To: design team
Subject: kick-off, teaching humanoid robot

Engineering colleges want a walking robot that students can program, watch and repair. We will offer a child-sized teaching humanoid with 21 electric axes, 1260 mm tall. We expect to build 5 a year.

What it has to do:
- Walk slowly on a level laboratory floor, and stand on one leg with the knee bent.
- Gesture with its arms, with up to 0.1 kg in each hand. It need not grip.
- Report where the load lies under each foot.
- Know all its joint angles at switch-on, without a homing run.
- See what is in front of it.

Limits:
- Mass: 15 kg wanted, 20 kg at most, since two people lift it.
- Width: 500 mm at most with the arms hanging, to fit the travelling case.
- Indoor use, dry, with students standing close. Moving drives must be covered.
- One stop button must cut the power to every axis while the computer keeps running, so that the log is not lost.

It must fit what the colleges have:
- A hoist with a 300 mm spreader and two hooks. The robot always works under it.
- Chargers for 25.9 V lithium-ion packs, giving 29.4 V and 2 A through a 5.5 x 2.1 mm plug.
- The course computer: PC/104 outline, 90 x 96 mm, 12 V, 10 W.

Build cost should stay below €40,000 each, bought parts included.

We are a small precision machine shop that builds robots. There is no money for production moulds or dies, and two fitters assemble each robot by hand.

# The design

**What one leg has to carry**

1. *Hip roll sets the torque.* On one leg, some 13 kg of a robot of about 17 kg hangs about 80 mm inboard of the standing hip: 13 × 9.81 × 0.08 = 10.2 N m, held for seconds. Less favourable poses take it to an estimated 13.5 N m.

2. *The bent knee comes next.* Thigh and shin are 260 mm each. With the knee bent by 32° it stands 260 × sin 16° = 72 mm ahead of hip and ankle. In a robot of about 17 kg, 14.5 kg rests on it: 14.5 × 9.81 × 0.072 = 10.2 N m.

**Where the 21 axes go**

3. *Six in each leg, three in each arm, three in the neck.* A foot needs six axes to be placed freely. The hands only gesture, so wrists, fingers and waist get none.

4. *Hip yaw, roll and pitch meet in one point, and so do ankle pitch and roll.* The leg's angles then follow from a closed formula that students can derive. Staggered axes would allow simpler brackets but lose that. A milled cross joins the pitch and roll outputs.

**Keeping the drives inside 500 mm**

5. *The motor sits beside the gear, not behind it.* A leg motor with encoder is 57 + 11 = 68 mm long. In line with the hip pitch gear it would reach 105 + 68 = 173 mm from the robot's middle. The forearm's inner side hangs there at about 135 mm and its outer side at 218 mm. Moving it out by 38 mm makes the robot 512 mm wide. A belt reaches only 124 mm out, and adds reduction.

6. *Leg drives.* A 50 W coreless motor gives 57 mN m rated. A belt turns a size 14 strain wave set of 100 to 1. About 0.66 of the torque gets through.
   - Yaw and roll, pulleys of 16 and 60 teeth: 0.057 × 375 × 0.66 = 14 N m rated, 25.5 peak, 135°/s.
   - Pitch axes, 20 and 60 teeth: 11.2 N m rated, 20.5 peak, 170°/s.

   With the pitch pulleys, hip roll would have 11.2 N m against up to 13.5 needed. The gear set allows 14 N m mean and 36 peak.

7. *Arm drives.* The same layout with a size 8 set and an 11 W motor gives 2.1 N m rated, 4.8 peak. An arm of about 0.7 kg held straight forward, its centre 0.23 m out, with 0.1 kg at 0.53 m, asks 1.6 + 0.5 = 2.1 N m.

8. *The neck uses bought servos.* A head of about 0.5 kg, 50 mm off its axis, asks 0.25 N m against 0.5 rated. Three more strain wave drives would spend money on precision that a nod does not need.

9. *Absolute multi-turn encoders* on the 18 geared motors count without power. They are zeroed once, on the stops or in a jig. The neck servos have position sensors of their own.

**Joints that stay stiff**

10. *Two supports wherever a leg joint has a fork.* The output hub runs in a 30 × 41 × 5 crossed roller bearing, and a 10 × 19 × 5 ball bearing carries the opposite plate. Hip yaw has no far side, so it gets a 30 × 55 × 10 crossed roller bearing. Roll and pitch at their peaks put about 38 N m on it: 2 × 38 / 0.0421 = 1.8 kN, about 1.9 with the weight, of 8.36 kN static.

11. *Pins carry the torque.* In the legs, two 3 mm spring pins run through flexspline, clamp disc and hub into the link. At 25.5 N m on an 18.5 mm circle each takes 1.4 of about 3.1 kN in single shear, without relying on screw friction.

12. *Milled 6061-T6 aluminium plates, 5 mm thick in the legs.* They take a bearing seat 4 mm deep with a lip behind it, and M3 threads in their edges. Bent sheet would be cheaper but offers neither.

**Feet that weigh**

13. *Each foot stands on four rubber treads only*, 84 mm apart across and 206 along. Each tread presses a force sensor through a thin aluminium leaf that takes the shear. All of a 20 kg robot on one tread is 196 N, and the leaf's preload adds 4 N. The sensor reads to 200, so a hard step on one tread can pass its range; a sensor with a wider one is still to be chosen.

14. *The ankle limits how far the load may move.* The toe treads are 118 mm ahead of it. At 17 kg, rated torque holds the load 11.2 / (17 × 9.81) = 67 mm ahead; standing wholly on the toe treads takes 19.7 N m, close to the peak.

**Shells without moulds**

15. *The 18 shells are printed in PA12 powder*, with 2 mm walls, then sanded and painted. At €8,000 a mould, moulding would cost €144,000, or €28,800 for each of the first five robots. Printing also allows turned-in edges and screw wells. The visor is acrylic sheet, because the camera looks through it.

**Power, stop and cables**

16. *The 25.9 V pack gives 40 A, and 60 A for 10 s.* Twelve leg motors at 4 A, six arm motors at 1.1 A and the neck come to about 58 A.

17. *Separate rails.* The button opens both motor rails, each by a relay and a transistor switch. The neck hangs on a motor rail; the computer has its own supply. Nine two-axis driver boards sit in trunk, thighs and shins, which keeps ten of the 18 motor leads off the joints.

18. *Cables cross joints in free loops.* Two looms run down each leg, with a 140 mm loop through the hip cross. The shoulder leads roll round the gear housing.

19. *No brakes.* They would add mass to 18 drives, and the robot always works under the hoist. Two M6 eyes on the deck, 190 mm apart, stand outside the 162 mm helmet when the head is upright.

**Making**

- Plates, crosses, knee blocks and arm spines: milled aluminium, anodised black.
- Gear housings, covers, hubs and retaining rings: turned aluminium.
- Shafts, pivot studs, clamp discs and cup washers: turned 303 stainless steel; fits on shafts and studs ground.
- Shells, battery case, knee covers and yaw guards: printed PA12.
- Visor: drawn hot over a polished former, then trimmed on the mill.
- Treads and pucks: rubber sheet, cut by laser.
- Bought: motors, strain wave sets, bearings, belts, pulleys, servos, battery, computer and sensors.

**Assembly and service**

1. Build the 18 gear units on the bench.
2. Build each leg on its outer plates: crosses, knee block, motors, webs, inner plates, belts and drivers; then foot and hip fork.
3. Fit the thigh shell, the shin shell, and the foot shell with its sole.
4. Set the trunk sides on the pelvis plate, hang the legs, and screw the yaw guards over the pulleys.
5. Add the front plate with battery, the belly and chest shells, then the arms.
6. Add the back plate with computer and boards, the deck with neck and head, the back shells, and the helmet last.

Cables go in before the shells and clamps that cover them. Belts are tightened by sliding the motors 1.5 mm each way. The pack is charged in place; changing it means taking off the trunk's front.

**Check against the brief**

The model still lacks foot sensors of a wider range, the further guards, the stops for the nod and the hips, and any changes to finger gaps that are called for below.

- Height 1260 mm, 21 electric axes: met.
- Width: met, 436 mm of 500, over the forearms.
- Mass: about 17 kg by estimate. The 15 kg wanted is missed; the 20 kg limit is met, to be confirmed on the scales. Will 17 kg do for the buyer?
- One leg, bent knee: not shown yet. At 17 kg the knee needs 10.2 of its 11.2 N m and the hip roll up to 13.5 of 14, too close for an estimated mass. Both are to be reckoned again with weighed parts, then tested. At 20 kg the knee would need about 12 N m and the hip roll up to 15.9, above their ratings, so the robot would have to get lighter or have stronger leg drives.
- Slow walk: to be tested. The knee's 170°/s will not catch a stumble; the hoist must.
- 0.1 kg in the hand: met for brief gestures, with 2.1 N m of weight at worst against 4.8 peak. Held straight forward it uses the whole rating, so the holding time that motor heat allows is to be worked out and tested.
- Foot load, joint angles at switch-on, forward view: provided, but hard steps need foot sensors of a wider range; their accuracy, and the neck servos' angles at switch-on, are to be tested.
- Covered drives: missed in part. The roll belts at the back of shoulder, hip and ankle, and the big pulleys of knee, ankle pitch and elbow, are partly open, and before release each must get a fixed guard that stays clear in all poses. The big pulley of hip yaw stands 4 mm out of the trunk's side, so a printed guard closes the notch there, and the side's lowest window begins 78 mm above the pulley. Finger gaps elsewhere are to be tested in all poses, and any that can pinch must be covered or widened before release.
- Stop button: met, all 21 axes lose power and the computer stays on. The robot then sinks into the hoist.
- Charger: met, the 5.5 × 2.1 mm socket takes 30 V and 3 A, for 29.4 V and 2 A.
- Computer: met, its 90 × 96 mm place has a 12 V supply of 24 W, for 10.
- Programming, repair: the computer has USB and wireless LAN, and shells and frame are screwed; how students manage the pressed bearings and pins is to be tried.
- Hoist: met with the head upright; each eye is rated for 75 kg, and the whole robot may weigh 20. Tilted by 15°, the helmet's side would move out by about 25 mm, and only 14 mm are free beside the eyes. The stop button also leaves the neck limp, so the neck's two ties serve as fixed stops: the neck plates meet them at 5°, with the side 9 mm out. The nod has no such stop. Turned by 60° and nodding by 20°, the helmet reaches about 92 mm from the middle, and with the tilt it passes the eyes' 95 mm. So before release a fixed stop must hold the nod to what the slings leave, to be tested.
- Cost: not costed, so the €40,000 stays open until bought parts are quoted and hours reckoned. Printed shells and bought neck servos serve it.

Weak spots: the belly shell limits forward hip bend to 50°, to 35° with the leg turned in by 14° and to 22° at 30°, so the robot cannot sit. With the hip bent forward by more than 5°, outward roll is held to 25° to spare the looms. These limits rest on the controller, but the stop button leaves the hips limp too, so fixed stops must keep the thighs off shell and looms. Running time is not yet known and must be measured.

design.py (build123d, millimetres) builds the pieces and their assembly, and ends with product, the parts list, where each made piece names the folder of its shop programs. Part 1 of 4:

FILE: design.py
"""Child-sized teaching humanoid with 21 electric axes. x: to its left, y: to its back, z: up."""

import math
from bisect import bisect
from collections import namedtuple
from functools import cache
from itertools import accumulate

from build123d import *


# ---------------------------------------------------------------- skeleton
HEIGHT = 1260
LEG_X = 60  # hip yaw axis and both roll axes of a leg, from the middle
ANKLE_Z = 112
SHIN = 260
THIGH = 260
KNEE_Z = ANKLE_Z + SHIN
HIP_Z = KNEE_Z + THIGH
SHOULDER_Z = 1012  # pitch axis
ARM_X, ARM_Z = 159, 972  # roll axis of the shoulder
ELBOW_Y, ELBOW_Z = -10, 732
HAND = (180, -10, 485)  # fingertip
NECK_Z = 1078  # roll axis
HEAD_Z = 1158  # pitch axis
HEAD_TURN = 14

# ---------------------------------------------------------------- skin, left side
# Rows: height z, from x, to x, from y, to y, fullness (2: an ellipse). Outlines: corners (u, v, radius).
WALL = 2
SEAM = 0.4  # each shell stands back so far from a seam
RIM, RIM_WALL = 9, 3  # the rolled edges turn in so far; their wall, measured along the skin
HELMET = [(1082, -47, 47, -52, 46, 2.2), (1100, -61, 61, -68, 62, 2.2), (1125, -73, 73, -80, 76, 2.2), (1155, -79, 79, -86, 83, 2.2),
          (1185, -81, 81, -86, 83, 2.2), (1210, -75, 75, -80, 74, 2.2), (1232, -60, 60, -66, 57, 2.1), (1248, -40, 40, -47, 35, 2),
          (1257, -20, 20, -27, 13, 2), (HEIGHT, -3, 3, -10, -4, 2)]
HELMET_LOW, HELMET_SEAM = 1095, 8
NAPE = [(0, HELMET_LOW, 0), (22, HELMET_LOW, 30), (100, 1140, 0), (100, 1270, 0), (0, 1270, 0)]  # the rim rises, to pass the neck's leads when the head looks up
JAW = [(20, HELMET_LOW, 0), (-24, HELMET_LOW, 60), (-100, 1107, 0), (-100, 1270, 0), (20, 1270, 0)]  # its tips rise, to pass the neck's ties when the head nods and tilts
FACE = [(0, 1200, 40), (44, 1217, 22), (67, 1204, 16), (66, 1165, 60), (50, 1134, 50), (29, 1118, 8), (29, 1070, 0)]
FACE_APEX = (0, 10, 1160)  # the rim of the face slopes toward this point
VISOR_IN, VISOR_LAP, VISOR_LOW, VISOR_BACK = 6, 4, 1101, -24
VISOR_EDGE = [(u, v, r and max(r, 12)) for u, v, r in FACE]  # behind the helmet's rim, with room for the trimming cutter
CHEST = [(900, -103, 103, -84, 50, 2.9), (950, -108, 108, -97, 50, 2.9), (985, -106, 106, -97, 50, 2.9), (1020, -103, 103, -85, 50, 2.9),
         (1045, -99, 99, -66, 46, 2.9), (1074, -82, 82, -34, 36, 2.9)]
CHEST_FRONT = [(0, 1056, 0), (45, 1056, 120), (80, 1070, 16), (125, 1030, 0), (125, 905, 0), (100, 922, 20), (76, 944, 60), (38, 957, 50), (0, 948, 8)]
CHEST_BEVEL = [(0, 955, 10), (38, 964, 50), (76, 950, 60), (104, 912, 0), (104, 800, 0), (0, 800, 0)]
CHEST_SIDE = [(-130, 900, 0), (-62, 900, 0), (-30, 930, 16), (-40, 960, 80), (-60, 1002, 40), (-30, 1040, 30), (-14, 1080, 0), (-130, 1080, 0)]
BELLY = [(586, -92, 92, -93, 30, 2.6), (624, -103, 103, -105, 30, 2.6), (680, -109, 109, -110, 30, 2.6), (730, -108, 108, -106, 30, 2.6),
         (800, -99, 99, -98, 30, 2.6), (860, -96, 96, -92, 30, 2.6), (940, -96, 96, -84, 30, 2.6)]
BELLY_FRONT = [(0, 926, 0), (125, 926, 0), (125, 790, 0), (102, 666, 120), (48, 602, 100), (0, 602, 0)]
BELLY_LIP, BELLY_APEX = -90, (0, -200, 720)  # the shield's lower edge is bevelled away from this point, back to this y
BELLY_EDGE = -28
BELLY_SIDE = [(-130, 580, 0), (-63, 580, 0), (-63, 680, 10), (BELLY_EDGE, 716, 30), (BELLY_EDGE, 950, 0), (-130, 950, 0)]
OPENING = (85, 93, 952, 0.6)  # ellipse under the chest: half width, half height, centre z, slope of its rim
BACK = [(650, -113, 113, -40, 114, 4), (720, -111, 111, -40, 118, 4), (790, -102, 102, -40, 120, 4), (860, -99, 99, -40, 123, 3.8),
        (960, -108, 108, -40, 124, 3.6), (1020, -113, 113, -40, 108, 3.4), (1050, -108, 108, -36, 90, 3.1), (1086, -66, 66, -20, 62, 2.8)]
BACK_SIDE = [(130, 660, 0), (88, 660, 15), (86, 735, 20), (40, 770, 30), (40, 930, 60), (52, 1010, 60), (24, 1052, 15), (22, 1082, 0), (130, 1070, 0)]
BACK_SEAM = 860
VENT, VENTS, VENT_PITCH, VENT_Z = (84, 4), 6, 11, 965
CAP, CAP_LIP = [(139, 60), (160, 48), (184, 10)], (130, 57)  # x and radius about the shoulder's pitch axis; its edge turns in to the lip
CAP_FRONT = [(135, 1085, 0), (130, 1015, 60), (134, 976, 8), (190, 1040, 0), (190, 1085, 0)]
UPPER_ARM = [(725, 122, 208, -34, 40, 2.8), (785, 122, 199, -34, 38, 2.8), (830, 122, 191, -34, 34, 2.8), (890, 122, 192, -36, 35, 2.8),
             (945, 122, 196, -37, 36, 2.8), (980, 122, 194, -36, 35, 2.8)]
UPPER_ARM_FRONT = [(144, 990, 0), (143, 822, 20), (172, 776, 100), (203, 733, 3), (225, 733, 0), (225, 990, 0)]
UPPER_ARM_TOP = (938, (0.84, 0), 8, 5)  # a bevelled end: height of its middle, its rise along x and y, length and depth of the bevel
FOREARM = [(480, 172, 187, -20, 0, 2.2), (500, 160, 196, -31, 13, 2.3), (540, 150, 207, -38, 24, 2.4), (590, 142, 215, -42, 31, 2.6),
           (640, 135, 218, -42, 35, 2.8), (700, 133, 216, -37, 36, 3), (745, 134, 212, -32, 34, 3)]
CUFF = (710, (0.1, 0.25), 6, 4)  # the forearm's top, likewise
ELBOW_ROOM = [(-22, 700, 0), (-16, 767, 12), (-60, 804, 0), (-60, 700, 0)]
PALM = [(120, 470, 0), (181, 470, 0), (186, 530, 40), (160, 548, 20), (120, 538, 0)]
THUMB_ARCH = [(150, 520, 0), (187, 520, 0), (183, 586, 16), (153, 586, 14)]
THUMB, THUMB_AT = (13, 41), (167, -24, 526)  # half width and half length; centre
THIGH_SKIN = [(380, 30, 160, -84, 66, 3), (440, 26, 157, -82, 66, 3), (520, 21, 148, -71, 64, 3), (580, 19, 139, -64, 62, 3),
              (630, 20, 131, -58, 58, 3), (668, 24, 125, -52, 52, 3)]
THIGH_SCOOP = [(0, 480, 0), (24, 512, 0), (36, 536, 25), (82, 566, 60), (101, 620, 120), (107, 690, 0), (0, 690, 0)]
THIGH_BEVEL = [(0, 350, 0), (37, 350, 0), (28, 518, 12), (44, 531, 25), (90, 560, 60), (109, 620, 120), (113, 690, 0), (0, 690, 0)]
THIGH_ARCH = [(10, 360, 0), (10, 414, 0), (40, 422, 20), (84, 446, 70), (135, 406, 100), (175, 360, 0)]
THIGH_ARCH_BEVEL = [(-60, 300, 0), (10, 418, 0), (40, 429, 20), (84, 453, 70), (135, 412, 100), (200, 330, 0), (200, 300, 0)]
THIGH_SIDE = [(-110, 385, 0), (-20, 385, 40), (22, 398, 20), (26, 480, 30), (74, 540, 0), (74, 548, 0), (42, 582, 40), (28, 650, 20), (-25, 660, 10), (-110, 660, 0)]
SHIN_SKIN = [(140, 25, 160, -67, 84, 3.1), (200, 23, 160, -70, 84, 3.1), (265, 22, 157, -73, 78, 3.1), (290, 22, 156, -76, 75, 3.1),
             (350, 23, 153, -86, 65, 3.2), (400, 26, 148, -92, 60, 3), (430, 30, 143, -93, 56, 3)]
SHIN_ARCH = [(10, 320, 0), (27, 358, 0), (44, 400, 50), (88, 432, 45), (130, 392, 100), (165, 348, 0), (165, 480, 0), (10, 480, 0)]
SHIN_BEVEL = [(20, 362, 0), (46, 393, 50), (88, 423, 45), (128, 388, 100), (175, 354, 0), (175, 520, 0), (20, 520, 0)]
SHIN_END = (150, (0, -0.05), -9, 7)
SHIN_SIDE = [(-110, 145, 0), (27, 145, 30), (96, 199, 0), (25, 292, 100), (-52, 368, 100), (-72, 440, 0), (-110, 440, 0)]
LEG_OPEN = (62, -51, 46)  # the legs' shells are open on the inside: up to this x, from y, to y; the drivers' mated plugs reach to y = -48.6
SHELL_SHIFT = (3, 9)  # a shell is held so far out and forward while it slides on, and so passes 3 mm in front of the plugs' wires
FOOT = [(4, 20, 166, -150, 110, 3.6), (40, 15, 167, -143, 110, 3.6), (68, 14, 169, -112, 109, 3.6), (92, 15, 171, -74, 107, 3.5), (112, 16, 171, -56, 105, 3.4)]
FOOT_SIDE = [(-170, 6, 0), (130, 6, 0), (130, 70, 0), (70, 104, 60), (-30, 92, 200), (-170, 86, 0)]
FOOT_OPEN = [(-58, 120, 0), (-58, 20, 15), (88, 20, 15), (88, 120, 0)]

# ---------------------------------------------------------------- screws, all of the inside
PITCH = {2: 0.4, 2.5: 0.45, 3: 0.5, 4: 0.7}
CLEAR = {2: 2.4, 2.5: 2.9, 3: 3.4, 4: 4.5, 6: 6.6}  # clearance holes
HEAD_ROOM = {2: 4.4, 3: 6.2}  # holes that a cap head and its driver pass
LEAD, PIN_LEAD = 0.4, 0.2  # lead-in chamfers; at the pins of a hub
PLAY = 0.02  # a spigot is so much smaller than its H7 bore
NIP, SMALL_NIP = 0.01, 0.006  # interference of bearing rings; on shafts up to 6 (k5)
EDGE_TAP = 8  # depth of the threads in a plate's edge
INSERT_HOLE, INSERT_LONG = 4, 6  # heat-set inserts M3
POST = 10  # posts and wells of the shells

# ---------------------------------------------------------------- drives
# A drive's own frame: z = 0 is the face of the plate that carries it, the gear unit and the motor hang below, the belt runs above, x points to the motor.
Gear = namedtuple("Gear", "name stage size spline wide circle screw long teeth boss boss_bore boss_circle cup_screw hub hub_high shaft set_screw "
                          "register ring_bore ring ring_wide ring_nip shoulder disc out flange pilot out_circle pin pin_long pin_circle wall cup_room thread_depth "
                          "motor motor_long motor_boss motor_shaft motor_circle motor_screw")
LEG = Gear("Leg", "Leg", size=14, spline=50, wide=6, circle=44, screw=3, long=28.5, teeth=35.56, boss=23, boss_bore=11, boss_circle=17, cup_screw=4, hub=14.6, hub_high=4, shaft=6, set_screw=3,
           register=22, ring_bore=30, ring=41, ring_wide=5, ring_nip=NIP, shoulder=37.5, disc=2.5, out=41, flange=33, pilot=10, out_circle=24, pin=3, pin_long=20, pin_circle=18.5, wall=1.5, cup_room=37.5,
           thread_depth=7.5, motor=26, motor_long=57, motor_boss=13, motor_shaft=4, motor_circle=19, motor_screw=3)
ARM = Gear("Arm", "Arm", size=8, spline=30, wide=4, circle=25.5, screw=2, long=22.1, teeth=20.32, boss=12.5, boss_bore=5, boss_circle=9, cup_screw=2, hub=8.3, hub_high=3.1, shaft=3, set_screw=2,
           register=16, ring_bore=20, ring=31, ring_wide=5, ring_nip=NIP, shoulder=27.5, disc=2, out=33, flange=23, pilot=6, out_circle=15, pin=1.5, pin_long=16, pin_circle=10, wall=2.5, cup_room=21.6,
           thread_depth=6, motor=24, motor_long=32, motor_boss=10, motor_shaft=3, motor_circle=17, motor_screw=2)
# The crossed roller bearings 30 x 41 x 5 and 20 x 31 x 5 are thin ones. A leg hangs on its yaw bearing alone, so that unit has an output stage of its own, for a bearing 30 x 55 x 10:
# hip roll and pitch at their peaks put 38 N m on it, or 1.9 kN of the 8.36 kN that it bears at rest. Its outer ring is split, so its seats are H7 and g6, and both rings are only clamped.
YAW_BEARING_D = 30  # bore
YAW_BEARING_OD = 55  # outer diameter
YAW_BEARING_B = 10  # width
YAW_BEARING_PITCH = 42.1  # rollers' circle
YAW_BEARING_ROLLER = 3.8  # roller diameter, about
YAW_BEARING_SEAM = 55  # diameter at which the split shows
YAW_BEARING_SEAL = (0.8, 1)  # section of the seal at each face; the gear's grease stands on this bearing
YAW = LEG._replace(stage="Yaw", ring_bore=YAW_BEARING_D, ring=YAW_BEARING_OD, ring_wide=YAW_BEARING_B, ring_nip=-0.01, shoulder=48, disc=3, out=46, flange=37, pin_long=26)
YAW_NOSE, YAW_FLARE = 64, (20, 24)  # the housing round that bearing; so far down it begins to widen, inside and outside
GEAR_RATIO = 100
RING_PINCH = 0.03  # a hub's journal is faced so much shorter than its own bearing is wide, so that the clamp disc pinches the inner ring
RING_STEP, RING_PITCH, RING_RELIEF, RING_PROUD = 1, 0.5, 1, 0.3  # retaining rings M56, M42 and M32 x 0.5; the outer ring stands proud of its seat
SPANNER_HOLE, SPANNER_DEEP = 1.6, 2  # for the pin spanner that tightens them
DISC_RELIEF = 0.3  # under the cup's diaphragm
PILOT_LONG, HUB_TAP = 2, 10  # a hub that is longer than its threads has blind ones
OUT_ANGLES, PIN_ANGLES = (60, 120, 240, 300), (0, 180)  # four screws hold a link on its hub; two spring pins run through flexspline, disc, hub and link, and carry the torque
PIN_LONG = 10  # in the hip forks, half in each piece
CUP_WASHER = 1
MOUNT_ANGLES, CLOSE_ANGLES = (60, 120, 240, 300), (0, 180)  # four screws carry a unit, two keep it shut
CUP_ANGLE = 30  # the first of the six screws of a flexspline
INPUT_BEARING = (4, 9, 4)  # 684, two in each cover
INPUT_Z, COVER_NOSE, COVER_LIP = 1.2, 13, 8  # where they begin; the cover round and under them
MOTOR_TAP, ENCODER, SOCKET = 5, 11, 6
MOTOR_WALL = 4  # case and magnet as one wall
FLAT = {3: 0.3, 4: 0.5, 6: 0.5}  # depth of the flat that a set screw bears on, by the shaft's diameter
TIGHTEN = 1.5  # a motor slides so far each way in its slots
BELT_PITCH, BELT_WIDE, BELT_LAND, BELT_BACK, BELT_TOOTH = 2, 6, 0.254, 0.376, 0.7  # GT2
PULLEY_Z, PULLEY_WIDE, PULLEY_HUB, PULLEY_LIP = 9.7, 9, 10, 1.2
SMALL_HUB_Z = 5.5
LONG_BELT, SHORT_BELT, ARM_BELT = 260, 220, 188
BIG_TEETH, SMALL_TEETH = 60, {LONG_BELT: 20, SHORT_BELT: 16, ARM_BELT: 20}  # 375 to 1 in all at the legs' yaw and roll axes, 300 to 1 at the others
Pivot = namedtuple("Pivot", "bearing tail tight tail_long collar collar_long lip")
LEG_PIVOT = Pivot((10, 19, 5), 8, 0.03, 6.5, 12.5, 1, 16)  # ball bearing 6800
ARM_PIVOT = Pivot((6, 13, 5), 6, 0.025, 5.5, 8, 6, 11)  # ball bearing 686
SEAT_DEEP = 4
# End stops, 2 degrees past the working ranges. They keep the cables from being wound up, and the absolute encoders are zeroed on them.
# Hip yaw: the sides of the hip bridge meet two solid lugs on the gear housing's nose. If one alone takes the peak of 25.5 N m, it bears 1060 N, or 32 MPa on its face.
YAW_LIMITS, YAW_LUG = (-32, 32), 7
# Knee: a horn of the thigh's outer plate meets the top edge of the shin's, in the plane of both. At the peak of 20.5 N m it bears 440 N, and bends with under 40 MPa.
KNEE_LIMITS, KNEE_HORN = (-2, 130), 17
# Shoulder: a hardened dowel pin in the shoulder base meets the heads of two screws in the trunk's side, which stand 1 mm clear of the gear housing.
Stop = namedtuple("Stop", "pin hole long radius limits")  # the hole is reamed under size, so that the pin is tight
SHOULDER_STOP = Stop(6, 5.98, 40, 22, (-152, 62))
STOP_SCREW, CAP_HEAD = 4, {2: 3.8, 3: 5.5, 4: 7}


def pitch_radius(teeth):
    return teeth * BELT_PITCH / (2 * math.pi)


def centres(belt):
    """The distance between the pulleys for a belt of that length."""
    big, small = pitch_radius(BIG_TEETH), pitch_radius(SMALL_TEETH[belt])
    free = belt - math.pi * (big + small)
    return (free + math.sqrt(free**2 - 8 * (big - small) ** 2)) / 4


def around(circle, angles):
    return [(circle / 2 * math.cos(math.radians(a)), circle / 2 * math.sin(math.radians(a))) for a in angles]


def grid(us, vs):
    return [(u, v) for u in us for v in vs]


# ---------------------------------------------------------------- legs; x from the leg's roll axis
PLATE = 5
LIMB = 54  # width of the legs' plates
INNER = -40  # facing sides of the two plates of a thigh or shin
HUB_X = 4  # where the pitch hubs bear
OUTER = HUB_X + LEG.out
LUG = 7
LUG_X = INNER + 2  # where the pivot studs bear
BLOCK = 28  # height of a cross, width of a knee block
CORNER = 3.5
ROLL_Y = 34  # where the roll hubs bear
CROSS_BACK, CROSS_NOSE = 6, -39
FORK_FRONT, FORK_BACK = CROSS_NOSE - 2, ROLL_Y + LEG.out  # facing sides of a hip fork or of a foot's uprights
WEB, WEB_LONG, WEB_Y, WEB_RIM, WEB_FLOOR = 6, 110, 21, 12, 1.5
WEB_SCREWS, WEB_WINDOW = (7, 39, 71, 103), (34, 11, 26)  # cables pass the windows: half width, from, to
THIGH_WEB, SHIN_WEB = 75, 82  # where the webs begin, below the upper joint
KNEE_BASE, KNEE_BASE_THICK, KNEE_SKIRT = 51, 8, 82
KNEE_SCREWS = grid((55, 76), (-8, 8))
SHIN_ROOF = [(61, LIMB / 2, 8), (38, 0, 10), (61, -LIMB / 2, 8)]  # clears the thigh when the knee is fully bent
ANKLE_COVER, COVER_SCREWS = (28, 40, 3), (5, 20, 35)  # in front of the ankle's belt, where the shin shell ends; its screws above the axis
ANKLE_GUARD = (12, *ANKLE_COVER[1:])  # its fellow on the inner plate, in front of the gap to the cross
KNEE_COVER, KNEE_COVER_SCREWS = (INNER - PLATE - 2, OUTER + 20, -12, 40), (0, 33)  # closes the gap between the shells: from x, to x, and heights above the axis
LEG_POSTS = [(108, -9), (108, 9), (150, 0)]
BRACE, LEG_RIB = 2.5, [(113, -58, 12), (56, -61, 0), (44, -100, 0), (170, -100, 0)]  # in the thigh and shin shells, clear of the driver and its cables
FORK_HIGH, FORK_TOP, FORK_WIDE = 86, 8, 36
FORK_SCREWS, FORK_PINS = (-7, 0, 7), (-14, 14)  # the pins carry the roll and yaw torque
FORK_WAIST, WAIST_RUN, WAIST_RADIUS = (10, 34, 68), 12, 10  # of the front plate, where the thigh shell's rim passes when the leg rolls out: half width, from, to
CLAMP, CLAMP_DROP, CLAMP_SCREWS = (38, 20, 7), 40, grid((-6, 6), (-15, 0, 15))
LOOM_LANE, LOOM_GROOVES = 7.5, {"power": (9.6, 1.9), "bus": (5, 2.5)}  # width and depth: each is a sixth shallower than its loom is thick
# A foot stands on four rubber treads and on nothing else. Each sits under one end of a spring leaf, and presses a force-sensing resistor and a rubber puck against the sole.
# The leaf takes the shear. With 22 N/mm against the puck's 2000 it passes all but a hundredth of the weight through the sensor, and it preloads this with 4 N.
TREAD, PUCK, FORCE_SENSOR = (20, 3), (12, 1.5), (18.3, 0.5)  # diameter, thickness
LEAF, LEAF_THIN, LEAF_ROOT, LEAF_SPAN, LEAF_SCREWS = 3, 1.2, 24, 84, grid((-6, 6), [0])
LEAVES = grid([30], (-118, 88))  # their middles, at toe and heel
TAIL_HOLE, TAIL_SPAN = 7, 50  # the sensors' tails come up through the sole
SOLE_Z, SOLE = TREAD[1] + LEAF, 6
SOLE_TOP = SOLE_Z + SOLE
UPRIGHT = ANKLE_Z - SOLE_TOP
UPRIGHT_SCREWS = (-12, 12)
RIB_X, RIB_HIGH, RIB_SCREWS = 21, 36, (18, 32)
SOLE_PLAN = [(-35, -136, 52), (96, -136, 45), (96, 106, 52), (-35, 106, 52)]
SOLE_POCKETS = [[(-26, -100, 6), (26, -100, 6), (26, -56, 6), (-26, -56, 6)], [(34, -100, 6), (88, -100, 6), (88, -56, 6), (34, -56, 6)],
                [(34, -48, 6), (88, -48, 6), (88, 38, 6), (66, 42, 6), (60, 76, 6), (34, 76, 6)]]
SOLE_WINDOW = (-26, 24, -31, 66)  # between the uprights, where the rib braces the foot
FOOT_POSTS = [(-9, -108), (68, -108), (80, 56)]

# ---------------------------------------------------------------- trunk
PELVIS_Z = HIP_Z + FORK_HIGH + FORK_TOP + YAW.out
YAW_ANGLE = 38  # the yaw motors stand in front, toward the middle
TRUNK_X, TRUNK_FRONT, TRUNK_BACK, DECK_Z = 76, -50, 60, 1042
TRUNK_Z = PELVIS_Z + PLATE
FRAME_X = TRUNK_X - PLATE / 2  # the screws in the side plates' edges
TRUNK_HALF = FRAME_X + 4  # half the width of the plates that these screws hold
FRONT_PLATE, BACK_PLATE, DECK = 3, 4, 3
PELVIS_SCREWS, DECK_SCREWS = (-38, 47, 55), (-14, 18, 50)
EYE_X, EYE_Y, EAR = 95, 3, 11  # lifting eyes on ears of the deck: over the centre of mass, and wide of the helmet
EYE_THREAD, EYE_LONG, EYE_COLLAR, EYE_RING, EYE_NUT = 6, 13, (20, 6), (36, 20), (10, 5.2, 7)
FRONT_SCREWS, BACK_SCREWS = (798, 865, 920, 972), (795, 855, 935, 1000)
CHEST_SCREWS, BELLY_SCREWS = [(-41, 988), (-41, 1012)], [(-18, 817), (-18, 846)]
SHELL_RIB = 3
# The yaw's big pulley stands out through a notch in the trunk's side. Its guard: half width, height and depth; its middle; its screws, evenly to each side of that
YAW_GUARD, GUARD_Y, GUARD_SCREWS = (37, 31, 9), 6, grid((-35, 47), [TRUNK_Z + 26])
WELL_X, LOWER_WELLS, UPPER_WELLS = 64, (778, 838), (885, 1026)
VOLTS = 25.9
BOARD, BOARD_RADIUS, BOARD_HOLES, BOARD_HOLE, BOARD_THICK, SPACER = (78, 54), 3, grid((-35, 35), (-23, 23)), 3.2, 1.6, 5
TRUNK_BOARDS = {"left hip": (29, 819), "right hip": (-29, 819), "right shoulder": (-29, 987), "left shoulder": (29, 987)}  # on the back plate
ELBOW_BOARD_Z = 921  # inside, on the front plate
POWER_BOARD, POWER_BOARD_Z, POWER_HOLES = (78, 112), 903, grid((-35, 35), (-52, 0, 52))
DRIVER_PLUGS = {"power in": (-15, 19), "motor 1": (0, 19), "bus in": (15, 19), "power out": (-15, -19), "motor 2": (0, -19), "bus out": (15, -19), "sole": (28, -13.5)}
POWER_PLUGS = {"battery": (20, 0), "left power": (-22, 48), "hip power": (-22, 36), "right power": (-22, -48), "arm power": (-22, -36),
               "left bus": (-34, 41), "hip bus": (-34, 29), "right bus": (-34, -41), "arm bus": (-34, -29),
               "computer": (-24, 20), "neck": (-24, -23), "key": (-34, 10), "stop": (-34, -14), "charge": (-34, 18)}
# Heights of the mated plugs: XT60; Micro-Fit; JST PH and XH
PLUG_HIGH = {"battery": 28, "power": 18, "motor": 18, "computer": 18, "neck": 18, "bus": 8, "sole": 8, "key": 8, "stop": 10, "charge": 10}
CONTACT_Z = 5  # where the wires end in them
CABLE_SLOT = (58, 69, 900, 960)  # in the back plate
BACK_WINDOWS = [(58, 68, 786, 830), (58, 68, 968, 1018), (5, 53, 873, 887), (5, 53, 958, 973)]  # for lightness
BATTERY, BATTERY_Z, BATTERY_HOLES, BATTERY_PLAY = (134, 72, 62), 841, grid((-32, 32), (-44, 44)), 0.5
FOAM, FOAM_ROOM = (100, 9, 3), 2  # two strips press the pack against the front plate
COMPUTER, COMPUTER_Z, COMPUTER_HOLES = (90, 96, 18), 936, [(-40, -42.85), (40, -42.85), (-36.2, 42.85), (37.45, 42.85)]  # PC/104
GYRO, GYRO_Y, GYRO_HOLES = (30, 24, 11), 14, grid((-10, 10), (0,))
RANGER, RANGER_Z, RANGER_FLANGE, RANGER_HOLES = (18, 50, 13), 902, (34, 30, 2), grid((-13, 13), (-11, 11))
PANEL_Y, PANEL_Z, PANEL, STOP_X, SWITCH_X, JACK_X = 112, 745, (96, 40), -22, 12, 33
PANEL_WALL, STOP_HOLE, SWITCH_HOLE, JACK_HOLE = 4, 16.4, 12.4, 8.4

# ---------------------------------------------------------------- arms
ARM_PLATE = 4
SHOULDER_X = TRUNK_X + ARM.out
SHOULDER_BASE, SHOULDER_HIGH, SHOULDER_Y = 8, 32, 24
SHOULDER_SCREWS = (-11, 11)
ARM_END = 18  # radius of the plates round a gear unit
ROLL_ANGLE, ELBOW_ANGLE = 28, 16  # the motors lean so far from above their axes
CAP_SCREWS = [(150, 1030), (139, 1042)]
SPINE, SPINE_HALF, SPINE_END = 8, 17, 754  # it reaches down to the elbow's gear
ARM_OUTER = ARM_X + SPINE_HALF
SPINE_Y = SHOULDER_Y - ARM.out  # its back, where the roll hub bears
SPINE_SCREWS = (766, 808, 850, 892, 934)
ARM_TOP, ARM_BACK, ARM_INNER, ARM_INNER_LOW = 942, 17, 3, 802  # below that, only a tongue of the inner plate passes in front of the elbow's motor
ARM_POSTS = [(5, 826), (5, 912)]
FOREARM_X = ARM_OUTER - ARM.out
FOREARM_END, FOREARM_WIDE, FOREARM_SCREWS = 652, 26, [(-4, 660), (-4, 688)]

# ---------------------------------------------------------------- neck and head
SERVO, SERVO_NOSE, SERVO_TAIL = 36, 12, 39  # square case, and its reach to each side of the horn
HORN, HORN_HIGH, HORN_HOLES = 22, 5, around(16, (45, 135, 225, 315))
SERVO_FACE_HOLES, SERVO_SIDE_HOLES, SERVO_SCREW = grid((16, 34), (-14, 14)), (16, 34), 2.5
YOKE = SERVO / 2 + HORN_HIGH  # facing sides of the neck's yokes
NECK_BASE_Z, NECK_BASE, NECK_WIDE, NECK_SCREWS = DECK_Z + HORN_HIGH, 6, 32, (-10, 10)
NECK_TIE, NECK_TIES = 8, grid((-26, 26), (-10,))  # two rods tie the yoke's plates together, beside the roll axis
NECK_PLATE, NECK_LOOM = 3, 49
# The ties are also the stops of the neck's roll: at this angle the lower end of a neck plate lies against one, and the helmet is still clear of the hoist's slings as long as it does not nod
NECK_TILT = math.degrees(math.acos((SERVO / 2 + NECK_PLATE + NECK_TIE / 2) / math.hypot(*NECK_TIES[1])) + math.atan2(*NECK_TIES[1][::-1]))
GROMMET = (10, 14, 18)  # bore, groove, flange
FACE_Y, FACE_PLATE, CHEEK_BACK, CHEEK_HIGH = -30, 3, 40, 38
FACE_SCREWS, SKULL_SCREW = (-4, 30), 24  # above the pitch axis
HELMET_POSTS = [(x * side, z) for x, z in ((22, 1229), (47, 1116)) for side in (-1, 1)]
CAMERA, CAMERA_Z, CAMERA_HOLES, LENS = (32, 32, 12), 1168, grid((-12, 12), (0,)), (14, 14)

# ---------------------------------------------------------------- sketches and lofts
UP = (Align.CENTER, Align.CENTER, Align.MIN)
DOWN = (Align.CENTER, Align.CENTER, Align.MAX)
FRONT = Plane.XZ  # sketches in x and z
SIDE = Plane.YZ  # sketches in y and z
FAR = 250  # through everything


def outline(corners, grow=0):
    """A face from corners (u, v, radius), made larger all round by grow. A radius that has no room is taken as large as fits."""
    if sum(a[0] * b[1] - a[1] * b[0] for a, b in zip(corners, corners[1:] + corners[:1])) < 0:
        corners = corners[::-1]
    count, points = len(corners), [Vector(c[:2]) for c in corners]
    ways = [(points[(k + 1) % count] - points[k]).normalized() for k in range(count)]
    turns = [math.atan2(ways[k - 1].cross(ways[k]).Z, ways[k - 1].dot(ways[k])) for k in range(count)]
    legs = [c[2] * abs(math.tan(t / 2)) for c, t in zip(corners, turns)]
    room = [min(1, (points[(k + 1) % count] - points[k]).length / (legs[k] + legs[(k + 1) % count] + 1e-9)) for k in range(count)]
    ends = []
    for k, (point, turn) in enumerate(zip(points, turns)):
        before, after, lean = ways[k - 1], ways[k], math.tan(turn / 2)
        point += (Vector(before.Y, -before.X) + before * lean) * grow
        leg = max(legs[k] * min(room[k - 1], room[k]) + grow * lean, 0) if legs[k] else 0
        ends.append((point - before * leg, before, point + after * leg))
    edges = []
    for (start, way, end), (following, _, _) in zip(ends, ends[1:] + ends[:1]):
        if (end - start).length > 1e-5:
            edges.append(Edge.make_tangent_arc(start, way, end))
        if (following - end).length > 1e-5:
            edges.append(Edge.make_line(end, following))
    return Face(Wire(edges))


def both_sides(half):
    """The corners of a symmetric outline from those of its half."""
    whole = half + [(-u, v, r) for u, v, r in half[::-1] if u]
    straight = lambda a, b, c: abs((b[0] - a[0]) * (c[1] - b[1]) - (b[1] - a[1]) * (c[0] - b[0])) < 1e-9
    return [b for a, b, c in zip(whole[-1:] + whole, whole, whole[1:] + whole[:1]) if not straight(a, b, c)]


def section(z, x0, x1, y0, y1, n, tilt=(0, 0)):
    """One closed curve at height z: a superellipse through 24 evenly spaced points. tilt: its rise for each millimetre of x and of y."""
    power = lambda c: math.copysign(abs(c) ** (2 / n), c)
    turns = [math.pi * (1 + k / 360) for k in range(721)]
    fine = [Vector((x0 + x1 + (x1 - x0) * power(math.cos(t))) / 2, (y0 + y1 + (y1 - y0) * power(math.sin(t))) / 2, z) for t in turns]
    run = [0, *accumulate((b - a).length for a, b in zip(fine, fine[1:]))]
    spots = [(bisect(run, s := run[-1] * k / 24) - 1, s) for k in range(24)]
    points = [fine[i] + (fine[i + 1] - fine[i]) * ((s - run[i]) / (run[i + 1] - run[i])) for i, s in spots]
    points = [point + Vector(0, 0, Vector(tilt).dot(point - Vector(x0 + x1, y0 + y1) / 2)) for point in points]
    return Wire([Edge.make_spline(points, periodic=True, parameters=list(range(25)))])


def even(rows, count=14):
    """Rows at even steps, on curves that pass through the given ones without overshoot; each with the rate at which it changes."""
    steps = [math.hypot(b[0] - a[0], max(abs(v - u) for u, v in zip(a[1:5], b[1:5]))) for a, b in zip(rows, rows[1:])]
    rates = [[(v - u) / h for u, v in zip(a, b)] for a, b, h in zip(rows, rows[1:], steps)]
    slopes = [rates[0], *([2 * p * q / (p + q) if p * q > 0 else 0 for p, q in zip(a, b)] for a, b in zip(rates, rates[1:])), rates[-1]]
    out = []
    for i in range(count):
        s, k = i * sum(steps) / (count - 1), 0
        while k < len(steps) - 1 and s > steps[k]:
            s, k = s - steps[k], k + 1
        t, h, ends = s / steps[k], steps[k], list(zip(rows[k], rows[k + 1], slopes[k], slopes[k + 1]))
        row = [(1 + 2 * t) * (1 - t) ** 2 * a + t * (1 - t) ** 2 * h * p + t * t * (3 - 2 * t) * b + t * t * (t - 1) * h * q for a, b, p, q in ends]
        rate = [6 * t * (1 - t) * (b - a) / h + (1 - t) * (1 - 3 * t) * p + t * (3 * t - 2) * q for a, b, p, q in ends]
        out.append((row, rate))
    return out


def skin(rows, inset=0, dome=False):
    """The smooth body through the rows. With inset: the room inside it, which runs past the ends unless the top is a dome."""
    wires, laid = [], even(rows)
    for k, (row, rate) in enumerate(laid):
        spread = (rate[2] - rate[1] + rate[4] - rate[3]) / 4
        length = math.hypot(rate[0], spread)
        if dome:
            z, sides = row[0] + inset * spread / length, [inset * rate[0] / length] * 4
        else:
            z, sides = row[0], [inset * math.hypot(1, r / rate[0]) for r in rate[1:5]]
        z += inset / 4 * ((k == len(laid) - 1 and not dome) - (k == 0))
        wires.append(section(z, *(v + way * d for v, way, d in zip(row[1:5], (1, -1, 1, -1), sides)), row[5]))
    return Solid.make_loft(wires)


def row_at(rows, z):
    return min((row for row, _ in even(rows, 100)), key=lambda row: abs(row[0] - z))


def depth_at(rows, x, z):
    """The y of a skin's front at x and z."""
    _, x0, x1, y0, y1, n = row_at(rows, z)
    across = min(abs(2 * x - x0 - x1) / (x1 - x0), 0.97)
    return (y0 + y1 - (y1 - y0) * (1 - across**n) ** (1 / n)) / 2


def slanted(rows, corners, lean, grow=0):
    """A cutter that meets the skin's front along the corners (x, z) and leans by (x, z) for each millimetre of depth."""
    sheared = [(x - lean[0] * depth_at(rows, x, z), z - lean[1] * depth_at(rows, x, z), r) for x, z, r in corners]
    way = Vector(lean[0], 1, lean[1])
    return Solid.extrude(Pos(way * -FAR / 2) * FRONT.location * outline(sheared, grow), way * FAR)


def flared(corners, depths, apex, front, rear, grow=0):
    """A cutter that passes through the corners (x, z), each at its depth y, and points to the apex; it reaches from y = front to y = rear."""
    x0, y0, z0 = apex
    scales = [(front - y0) / (y - y0) for y in depths]
    ends = []
    for y in (front, rear):
        size = (y - y0) / (front - y0)
        seen = [(x0 + (x - x0) * k * size, z0 + (z - z0) * k * size, r * k * size) for (x, z, r), k in zip(corners, scales)]
        ends.append(FRONT.offset(-y).location * outline(seen, grow * max(scales) * size).outer_wire())
    return Solid.make_loft(ends, ruled=True)


def bevelled_end(rows, end, grow=0):
    """A cutter that takes off the end of a skin, and bevels it all round."""
    z, tilt, long, deep = end
    _, x0, x1, y0, y1, n = row_at(rows, z - long)
    level = lambda k: z + (k - 1) * long - math.copysign(grow * math.hypot(1, *tilt), long)
    steps = [(level(1), deep), (level(-1), -deep), (level(16), -2 * deep)]  # from the end down the bevel, and out round all that lies beyond
    return Solid.make_loft([section(high, x1 - inset, x0 + inset, y1 - inset, y0 + inset, n, tilt) for high, inset in steps], ruled=True)


def rimmed(rows, cutters, rim=RIM, dome=False):
    """The wall of a skin, opened by cutters, with a rolled edge at each; cutters(grow) gives them, larger by so much."""
    shell, room = skin(rows, 0, dome), skin(rows, WALL, dome)
    for cutter, behind in zip(cutters(0), cutters(RIM_WALL)):
        shell, room = shell.cut(cutter), room.cut(behind)
    return shell.cut(room).cut(skin(rows, rim, dome))


def largest(shape):
    """The shell itself, without what a trim has cut loose."""
    return max(shape.solids(), key=lambda solid: solid.volume)


def hull(first, second):
    """The face round two circles (u, v, radius)."""
    a, b = Vector(first[:2]), Vector(second[:2])
    way = (b - a).normalized()
    angle = math.degrees(math.acos((first[2] - second[2]) / (b - a).length))
    left, right = way.rotate(Axis.Z, angle), way.rotate(Axis.Z, -angle)
    return Face(Wire([Edge.make_three_point_arc(a + left * first[2], a - way * first[2], a + right * first[2]), Edge.make_line(a + right * first[2], b + right * second[2]),
                      Edge.make_three_point_arc(b + right * second[2], b + way * second[2], b + left * second[2]), Edge.make_line(b + left * second[2], a + left * first[2])]))


# ---------------------------------------------------------------- features
def at(origin, x, z):
    return Plane(origin, x, z).location


def holes(d, points):
    """Through holes in a sketch."""
    with Locations(*points):
        Circle(d / 2, mode=Mode.SUBTRACT)


def window(u0, u1, v0, v1, radius=6, mode=Mode.SUBTRACT):
    add(outline([(u0, v0, radius), (u1, v0, radius), (u1, v1, radius), (u0, v1, radius)]), mode=mode)


def drill(d, depth, points, way=(0, 0, -1), lead=0):
    """Holes from the points along the way, with a lead-in if one is given."""
    with Locations(*[Plane(point, z_dir=Vector(way)).location for point in points]):
        Cylinder(d / 2, depth, align=UP, mode=Mode.SUBTRACT)
        if lead:
            Cone(d / 2 + lead, d / 2, lead, align=UP, mode=Mode.SUBTRACT)


def tap(d, depth, points, way=(0, 0, -1)):
    """Blind threads, drilled three pitches deeper."""
    drill(d, depth, points, way)
    drill(d - PITCH[d], depth + 3 * PITCH[d], points, way)


def motor_holes(g):
    return around(g.motor_circle, (90, 270))


def drive_seat(g, belt, point=(0, 0), angle=0, unit_angle=None):
    """In a plate's sketch: screw holes for a gear unit, and the slots in which its motor slides. unit_angle: if the unit is not turned toward its motor."""
    with Locations(Location(point, angle if unit_angle is None else unit_angle)):
        holes(CLEAR[g.screw], around(g.circle, MOUNT_ANGLES))
        holes(HEAD_ROOM[g.screw], around(g.circle, CLOSE_ANGLES))
    with Locations(Location(point, angle)):
        with Locations((centres(belt), 0)):
            SlotCenterToCenter(2 * TIGHTEN, g.motor_boss + 0.2, mode=Mode.SUBTRACT)
            with Locations(*motor_holes(g)):
                SlotCenterToCenter(2 * TIGHTEN, CLEAR[g.motor_screw], mode=Mode.SUBTRACT)


def unit_bores(g, points):
    """H7 bores that centre the gear units, which come from z = 0."""
    drill(g.register, PLATE, [(*point, 0) for point in points], (0, 0, 1), LEAD)


def either_way(d, point, low, high):
    """An H7 bore with a lead-in at each end: the plate serves on the left and on the right."""
    drill(d, high - low, [(*point, low)], (0, 0, 1), LEAD)
    drill(d, high - low, [(*point, high)], (0, 0, -1), LEAD)


def pivot_seats(pivot, points):
    """Seats of the pivot bearings in a plate's top, with a lip for the outer ring."""
    drill(pivot.bearing[1] - NIP, SEAT_DEEP, [(*point, PLATE) for point in points], lead=LEAD)
    drill(pivot.lip, PLATE, [(*point, PLATE) for point in points])


def hub_seat(g, place, thick, blind=False):
    """Pilot bore, screw and pin holes for an output hub; the place's z points to the hub."""
    way = -Plane(place).z_dir
    drill(g.pilot, PILOT_LONG + 1 if blind else thick, [place.position], way, LEAD)
    drill(CLEAR[g.screw], thick, [(place * Pos(*point)).position for point in around(g.out_circle, OUT_ANGLES)], way)
    drill(g.pin, thick, [(place * Pos(*point)).position for point in around(g.pin_circle, PIN_ANGLES)], way, PIN_LEAD)


def turned(profile):
    """The face to revolve about z, from corners (diameter, z)."""
    return FRONT.location * outline([(d / 2, z, 0) for d, z in profile])


def chamfered(profile):
    """A profile's corners (diameter, z), those with a third number broken by so much."""
    out = []
    for before, (d, z, *size), after in zip(profile[-1:] + profile, profile, profile[1:] + profile[:1]):
        for other in (before, after) if size else ():
            way = (Vector(other[0] / 2, other[1]) - Vector(d / 2, z)).normalized() * size[0]
            out.append((round(d + 2 * way.X, 3), round(z + way.Y, 3)))
        out += [] if size else [(round(d, 3), round(z, 3))]
    return out


# ---------------------------------------------------------------- gear units, in the drive's frame
def levels(g):
    """Heights of the circular spline's seat, the cup's bottom and the two faces of the output bearing."""
    return -g.hub_high - g.wide, -g.long, -g.long - g.disc, -g.long - g.disc - g.ring_wide


def ring_thread(g):
    """The retaining ring's thread: its diameter, and where it begins behind the relief and ends."""
    return g.ring + RING_STEP, levels(g)[3] + RING_PROUD - RING_RELIEF, 0.5 - g.out


def housing_profile(g):
    seat, bottom, ring_top, _ = levels(g)
    major, start, end = ring_thread(g)
    rim, bore, relief, mouth = g.spline + 2 * g.wall, g.ring - max(g.ring_nip, 0), major + 0.2, start + RING_RELIEF
    nose, waist = min(g.ring + 5, rim), seat - g.thread_depth - 3.5
    outside = [(rim, -0.5, 0.3), (rim, seat - 1.5), (g.spline, seat - 3), (g.spline, waist), (nose, waist - 2.5)] if rim > nose else [(rim, -0.5, 0.3)]
    recess = [(g.shoulder, bottom + 1), (g.cup_room, bottom + 4)] if g.shoulder > g.cup_room else []
    lip = [(nose, end, 0.3), (major, end, 0.2)]
    if g is YAW:  # a bell, with a skirt from which the stop lugs are cut
        inner, outer = YAW_FLARE
        outside = [(rim, -0.5, 0.3), (rim, -outer), (YAW_NOSE, -outer - (YAW_NOSE - rim) / 2)]
        recess = [(g.shoulder, -inner - (g.shoulder - g.cup_room) / 2), (g.cup_room, -inner)]
        lip = [(YAW_NOSE, -g.out - YAW_LUG, 0.3), (major + 0.4, -g.out - YAW_LUG, LEAD), (major + 0.4, end), (major, end + 0.2)]
    return chamfered([*outside, *lip, (major, start), (relief, start), (relief, mouth), (major - RING_PITCH, mouth), (bore, mouth + LEAD),
                      (bore, ring_top), (g.shoulder, ring_top), *recess, (g.cup_room, seat), (g.spline, seat), (g.spline, -0.5, LEAD)])


def housing(g):
    with BuildPart() as part:
        revolve(turned(housing_profile(g)), Axis.Z)
        tap(g.screw, g.thread_depth, [(*point, levels(g)[0]) for point in around(g.circle, MOUNT_ANGLES + CLOSE_ANGLES)])
    return part.part


def retainer_profile(g):
    (major, _, end), low = ring_thread(g), levels(g)[3]
    land, bore = g.shoulder - 1.5, g.flange + 1
    return chamfered([(land, low), (major, low, LEAD), (major, end), (bore, end), (bore, low - 0.5), (land, low - 0.5)])


def retainer(g):
    """Screws into the housing's nose, and clamps the output bearing's outer ring against its shoulder."""
    with BuildPart() as part:
        revolve(turned(retainer_profile(g)), Axis.Z)
        drill(SPANNER_HOLE, SPANNER_DEEP, [(*point, ring_thread(g)[2]) for point in around((g.flange + g.ring + 1.4) / 2, range(0, 360, 90))], (0, 0, 1))
    return part.part


def cover_profile(g):
    bore, top, register, flange = INPUT_BEARING[1] - NIP, INPUT_Z + 2 * INPUT_BEARING[2], g.register - PLAY, g.spline - PLAY
    return chamfered([(bore, top, 0.3), (COVER_NOSE, top, 0.3), (COVER_NOSE, ARM_PLATE), (register, ARM_PLATE, LEAD), (register, 0), (flange, 0, 0.3), (flange, -g.hub_high, LEAD),
                      (g.teeth + 1.2, -g.hub_high), (g.teeth + 1.2, 1 - g.hub_high), (g.hub + 2.4, 1 - g.hub_high), (g.hub + 2.4, 0.4), (COVER_LIP, 0.4), (COVER_LIP, INPUT_Z), (bore, INPUT_Z)])


def cover(g):
    with BuildPart() as part:
        revolve(turned(cover_profile(g)), Axis.Z)
        drill(CLEAR[g.screw], g.hub_high, around(g.circle, MOUNT_ANGLES + CLOSE_ANGLES))
    return part.part


def hub_profile(g):
    _, bottom, ring_top, ring_low = levels(g)
    spigot, journal, pilot = g.boss_bore - PLAY, g.ring_bore + g.ring_nip, g.pilot - PLAY
    face = ring_top - RING_PINCH
    return chamfered([(0, bottom + 1.5), (spigot, bottom + 1.5, 0.3), (spigot, face), (journal, face, LEAD), (journal, ring_low), (g.flange, ring_low),
                      (g.flange, -g.out, 0.3), (pilot, -g.out), (pilot, -g.out - PILOT_LONG, LEAD), (0, -g.out - PILOT_LONG)])


def cup_holes(g):
    return around(g.boss_circle, range(CUP_ANGLE, 360, 60))


def hub(g):
    ring_top = levels(g)[2]
    with BuildPart() as part:
        revolve(turned(hub_profile(g)), Axis.Z)
        tap(g.cup_screw, HUB_TAP, [(*point, ring_top) for point in cup_holes(g)])
        tap(g.screw, HUB_TAP, [(*point, -g.out) for point in around(g.out_circle, OUT_ANGLES)], (0, 0, 1))
        drill(g.pin, g.out + ring_top, [(*point, -g.out) for point in around(g.pin_circle, PIN_ANGLES)], (0, 0, 1), PIN_LEAD)
    return part.part


def disc_profile(g):
    _, bottom, ring_top, _ = levels(g)
    return chamfered([(g.boss_bore + 0.2, bottom), (g.boss, bottom), (g.boss + 2 * DISC_RELIEF, bottom - DISC_RELIEF), (g.flange, bottom - DISC_RELIEF), (g.flange, ring_top), (g.boss_bore + 0.2, ring_top)])


def disc(g):
    """A steel flange that clamps the output bearing's inner ring on the hub, and leaves the cup's diaphragm free."""
    with BuildPart() as part:
        revolve(turned(disc_profile(g)), Axis.Z)
        drill(CLEAR[g.cup_screw] - 0.2, g.disc, [(*point, -g.long) for point in cup_holes(g)])
        drill(g.pin, g.disc, [(*point, -g.long - g.disc) for point in around(g.pin_circle, PIN_ANGLES)], (0, 0, 1), PIN_LEAD)
    return part.part


def washer_profile(g):
    low = cup_floor(g)
    return chamfered([(g.boss_bore, low + CUP_WASHER), (g.boss, low + CUP_WASHER), (g.boss, low), (g.boss_bore, low)])


def washer(g):
    """Spreads the screws' force over the flexspline's boss."""
    with BuildPart() as part:
        revolve(turned(washer_profile(g)), Axis.Z)
        drill(CLEAR[g.cup_screw] - 0.2, CUP_WASHER, [(*point, cup_floor(g)) for point in cup_holes(g)], (0, 0, 1))
    return part.part


def shaft_profile(g):
    d, low, top = INPUT_BEARING[0], levels(g)[0], PULLEY_Z + PULLEY_WIDE
    collar = max(g.shaft + 1.2, d + 1.4)
    step = [(collar, 0.6), (d + 1.4, 0.6)] if collar > d + 1.4 else []
    seat, journal, rings = d - PLAY / 2, d + SMALL_NIP, INPUT_Z + 2 * INPUT_BEARING[2]  # the pulley slides on, the bearings are pressed
    return chamfered([(0, top), (seat, top, 0.3), (seat, rings), (journal, rings), (journal, INPUT_Z), (d + 1.4, INPUT_Z),
                      *step[::-1], (collar, 0), (g.shaft - PLAY, 0), (g.shaft - PLAY, low, 0.3), (0, low)])


def shaft_flats(g):
    """For the pulley's and the wave generator's set screws: (distance from the axis, from z, to z)."""
    d = INPUT_BEARING[0]
    return [(d / 2 - FLAT[d], PULLEY_Z + 2, PULLEY_Z + PULLEY_WIDE), (g.shaft / 2 - FLAT[g.shaft], levels(g)[0], -0.3)]


def cut_flats(flats):
    for x, low, high in flats:
        with Locations((x, 0, low)):
            Box(2, 8, high - low, align=(Align.MIN, Align.CENTER, Align.MIN), mode=Mode.SUBTRACT)


def shaft(g):
    with BuildPart() as part:
        revolve(turned(shaft_profile(g)), Axis.Z)
        cut_flats(shaft_flats(g))
    return part.part


def stud_profile(p):
    journal, tail, top = p.bearing[0] + (NIP if p is LEG_PIVOT else SMALL_NIP), p.tail + p.tight, p.collar_long + p.bearing[2] + 0.5
    return chamfered([(0, top), (journal, top, LEAD), (journal, p.collar_long), (p.collar, p.collar_long), (p.collar, 0), (tail, 0), (tail, -p.tail_long, LEAD), (0, -p.tail_long)])


def plain_turned(profile):
    with BuildPart() as part:
        revolve(turned(profile), Axis.Z)
    return part.part


def make_leg_gear_housing():
    return housing(LEG)


def make_arm_gear_housing():
    return housing(ARM)


def make_yaw_gear_housing():
    """The hip bridge sweeps its skirt away but for two lugs."""
    with BuildPart() as part:
        add(housing(YAW))
        with BuildSketch(Plane.XY.offset(ring_thread(YAW)[2])):
            for angle in YAW_LIMITS:
                Rectangle(FAR, FORK_WIDE, rotation=angle)
        extrude(amount=-FORK_TOP, mode=Mode.SUBTRACT)
    return part.part


def make_yaw_retaining_ring():
    return retainer(YAW)


def make_yaw_output_hub():
    return hub(YAW)


def make_yaw_clamp_disc():
    return disc(YAW)


def make_leg_retaining_ring():
    return retainer(LEG)


def make_arm_retaining_ring():
    return retainer(ARM)


def make_leg_gear_cover():
    return cover(LEG)


def make_arm_gear_cover():
    return cover(ARM)


def make_leg_output_hub():
    return hub(LEG)


def make_arm_output_hub():
    return hub(ARM)


def make_leg_clamp_disc():
    return disc(LEG)


def make_arm_clamp_disc():
    return disc(ARM)


def make_leg_cup_washer():
    return washer(LEG)


def make_arm_cup_washer():
    return washer(ARM)


def make_leg_input_shaft():
    return shaft(LEG)


def make_arm_input_shaft():
    return shaft(ARM)


def make_leg_pivot_stud():
    return plain_turned(stud_profile(LEG_PIVOT))


def make_arm_pivot_stud():
    return plain_turned(stud_profile(ARM_PIVOT))

# ---------------------------------------------------------------- bought parts
def ring(inside, outside, low, high):
    return plain_turned([(inside, low), (outside, low), (outside, high), (inside, high)])


# Strain wave sets stand on the circular spline's seat; their fine teeth and the generator's ellipse are drawn smooth.
SET_HOLE = {2: 2.2, 3: 3.5, 4: 4.5}


def cup_wall(g):
    return 0.012 * g.teeth


def cup_floor(g):
    """The top of the flexspline's boss."""
    return 7 * cup_wall(g) - g.long


def make_circular_spline(g):
    with BuildPart() as part:
        Cylinder(g.spline / 2, g.wide, align=UP)
        chamfer(part.edges().filter_by(GeomType.CIRCLE), 0.01 * g.spline)
        Hole(0.501 * g.teeth)
        with PolarLocations(g.circle / 2, 6):
            Hole(SET_HOLE[g.screw] / 2)
    return part.part


def make_flexspline(g):
    r, t, low, b = 0.4965 * g.teeth, cup_wall(g), g.hub_high + g.wide - g.long, g.boss / 2
    with BuildPart() as part:
        with BuildSketch(FRONT):
            with BuildLine():
                Polyline((0, low), (b, low), (b, low + t / 2), (r - 4 * t, low + t / 2), (r - t / 2, low + 4 * t), (r - t / 2, -t), (r, 0), (r, g.wide), (r - 1.5 * t, g.wide),
                         (r - 1.5 * t, -t), (r - 1.5 * t, low + 4.5 * t), (r - 4.5 * t, low + 1.5 * t), (b, low + 1.5 * t), (b, low + 7 * t), (0, low + 7 * t), close=True)
            make_face()
        revolve(axis=Axis.Z)
        Hole(g.boss_bore / 2)
        with PolarLocations(g.boss_circle / 2, 6, CUP_ANGLE):
            Hole(SET_HOLE[g.cup_screw] / 2)
        with Locations(*around(g.pin_circle, PIN_ANGLES)):
            Hole(g.pin / 2)
    return part.part


def make_wave_generator(g):
    ball, race, top = 0.07 * g.teeth, 0.41 * g.teeth, g.wide + g.hub_high
    with BuildPart() as part:
        Cylinder(0.475 * g.teeth, g.wide - 0.3, align=UP)
        with BuildSketch(Plane.XY.offset(g.wide)):  # the gap between the races
            Circle(race + 0.4 * ball)
            Circle(race - 0.4 * ball, mode=Mode.SUBTRACT)
        extrude(amount=-g.wide / 2, mode=Mode.SUBTRACT)
        with Locations((0, 0, g.wide / 2)):
            with PolarLocations(race, 23):
                Sphere(ball / 2)
        Cylinder(g.hub / 2, top, align=UP)
        Hole(g.shaft / 2)
        for way in ((1, 0, 0), (0, -1, 0)):
            drill(g.set_screw, g.hub / 2, [(0, 0, top - g.hub_high / 2)], way)
    return part.part


def make_bearing(sizes, part, low=0):
    """The "inner" or "outer" ring of a sealed bearing (bore, outside, width)."""
    bore, outside, wide = sizes
    split = bore + 0.32 * (outside - bore)
    return ring(bore, split, low, low + wide) if part == "inner" else ring(split + 0.1, outside, low, low + wide)


def make_output_bearing(g, part):
    middle = (g.ring_bore + g.ring) / 2
    return ring(g.ring_bore, middle - 0.05, 0, g.ring_wide) if part == "inner" else ring(middle + 0.05, g.ring, 0, g.ring_wide)


def make_yaw_bearing_outer_ring():
    p, h, c = YAW_BEARING_PITCH / 2, YAW_BEARING_ROLLER * 0.707, YAW_BEARING_B / 2
    with BuildPart() as ring:
        with BuildSketch(Plane.XZ):
            with BuildLine():  # the V is the rollers' track
                Polyline((p + 0.25, 0), (YAW_BEARING_OD / 2, 0), (YAW_BEARING_OD / 2, YAW_BEARING_B), (p + 0.25, YAW_BEARING_B), (p + 0.25, c + h), (p + 0.25 + h, c), (p + 0.25, c - h), close=True)
            make_face()
            with Locations((p + 0.25, c)), GridLocations(0, YAW_BEARING_B - YAW_BEARING_SEAL[1], 1, 2):  # the seals
                Rectangle(*YAW_BEARING_SEAL)
        revolve(axis=Axis.Z)
        chamfer(ring.edges().filter_by(GeomType.CIRCLE).group_by(SortBy.RADIUS)[-1], YAW_BEARING_B * 0.05)
        with BuildSketch(Plane.XZ):  # the seam, if this is the split ring
            with Locations((YAW_BEARING_SEAM / 2, c)):
                Rectangle(0.8, YAW_BEARING_B * 0.04)
        revolve(axis=Axis.Z, mode=Mode.SUBTRACT)
    return ring.part


def make_yaw_bearing_inner_ring():
    p, h, c = YAW_BEARING_PITCH / 2, YAW_BEARING_ROLLER * 0.707, YAW_BEARING_B / 2
    with BuildPart() as ring:
        with BuildSketch(Plane.XZ):
            with BuildLine():  # the row of crossed rollers is drawn as one ridge on this ring
                Polyline((YAW_BEARING_D / 2, 0), (p - 0.25, 0), (p - 0.25, c - h), (p, c - h), (p + h, c), (p, c + h), (p - 0.25, c + h), (p - 0.25, YAW_BEARING_B), (YAW_BEARING_D / 2, YAW_BEARING_B), close=True)
            make_face()
        revolve(axis=Axis.Z)
        chamfer(ring.edges().filter_by(GeomType.CIRCLE).group_by(SortBy.RADIUS)[0], YAW_BEARING_B * 0.05)
        with BuildSketch(Plane.XZ):  # the seam, if this is the split ring
            with Locations((YAW_BEARING_SEAM / 2, c)):
                Rectangle(0.8, YAW_BEARING_B * 0.04)
        revolve(axis=Axis.Z, mode=Mode.SUBTRACT)
    return ring.part


def make_motor_case(g):
    low, bore, room = -g.motor_long, g.motor_shaft + 0.1, g.motor - 2 * MOTOR_WALL
    with BuildPart() as part:
        revolve(turned(chamfered([(bore, 1), (g.motor_boss, 1), (g.motor_boss, 0), (g.motor, 0, 0.5), (g.motor, low), (bore, low), (bore, low + 4),
                                  (room, low + 4), (room, -MOTOR_TAP - 1), (bore, -MOTOR_TAP - 1)])), Axis.Z)
        drill(g.motor_screw, MOTOR_TAP, motor_holes(g))
    return part.part


def make_motor_rotor(g):
    d, low, top, coil = g.motor_shaft, -g.motor_long, PULLEY_Z + PULLEY_WIDE - 1, g.motor - 2 * MOTOR_WALL - 1
    with BuildPart() as part:
        revolve(turned([(0, top), (d, top), (d, -MOTOR_TAP - 1.2), (coil, -MOTOR_TAP - 1.2), (coil, low + 4.2), (d, low + 4.2), (d, low - 3), (0, low - 3)]), Axis.Z)
        cut_flats([(d / 2 - FLAT[d], PLATE, top)])
    return part.part


def make_motor_encoder(g):
    with BuildPart() as part:
        with Locations((0, 0, -g.motor_long)):
            Cylinder(g.motor / 2, ENCODER, align=DOWN)
            with Locations((g.motor / 2, 0)):
                Box(SOCKET, 10, ENCODER, align=DOWN)  # keyed socket for motor and encoder cores
            Cylinder(g.motor_shaft / 2 + 0.2, 3.5, align=DOWN, mode=Mode.SUBTRACT)
    return part.part


def toothed_rim(teeth):
    """The outline of a GT2 pulley, a groove on its x axis."""
    top = pitch_radius(teeth) - BELT_LAND - 0.02
    flank = [(-0.72, top), (-0.42, top - BELT_TOOTH - 0.06), (0.42, top - BELT_TOOTH - 0.06), (0.72, top)]
    return outline([(r * math.cos(a), r * math.sin(a), 0) for k in range(teeth) for along, r in flank for a in [(k * BELT_PITCH + along) / pitch_radius(teeth)]])


def pulley(teeth, bore, hub_z, screw_z):
    """The driven pulley's two flanges guide the belt. A motor's pulley is open at its end, so that the belt slides on there."""
    r = pitch_radius(teeth)
    with BuildPart() as part:
        extrude(Pos(0, 0, PULLEY_Z + 1) * toothed_rim(teeth), PULLEY_WIDE - 2)
        with Locations((0, 0, PULLEY_Z)):
            Cylinder(r + PULLEY_LIP, 1, align=UP)
        with Locations((0, 0, hub_z)):
            Cylinder(bore / 2 + 0.7 if teeth == BIG_TEETH else PULLEY_HUB / 2, PULLEY_Z - hub_z, align=UP)
        if teeth == BIG_TEETH:
            with Locations((0, 0, PULLEY_Z + PULLEY_WIDE)):
                Cylinder(r + PULLEY_LIP, 1, align=DOWN)
            add(ring(PULLEY_HUB + 2, 2 * r - 6, PULLEY_Z + 2, PULLEY_Z + PULLEY_WIDE), mode=Mode.SUBTRACT)
        Hole(bore / 2)
        drill(3, r + 1, [(0, 0, screw_z)], (1, 0, 0))
    return part.part


BIG_SCREW_Z, SMALL_SCREW_Z = PULLEY_Z + PULLEY_WIDE / 2 + 0.5, (SMALL_HUB_Z + PULLEY_Z) / 2


def make_driven_pulley():
    return pulley(BIG_TEETH, INPUT_BEARING[0], INPUT_Z + 2 * INPUT_BEARING[2], BIG_SCREW_Z)


MOTOR_PULLEYS = {SHORT_BELT: "Leg motor pulley", LONG_BELT: "Leg pitch motor pulley", ARM_BELT: "Arm motor pulley"}


def make_motor_pulley(g, belt):
    return pulley(SMALL_TEETH[belt], g.motor_shaft, SMALL_HUB_Z, SMALL_SCREW_Z)
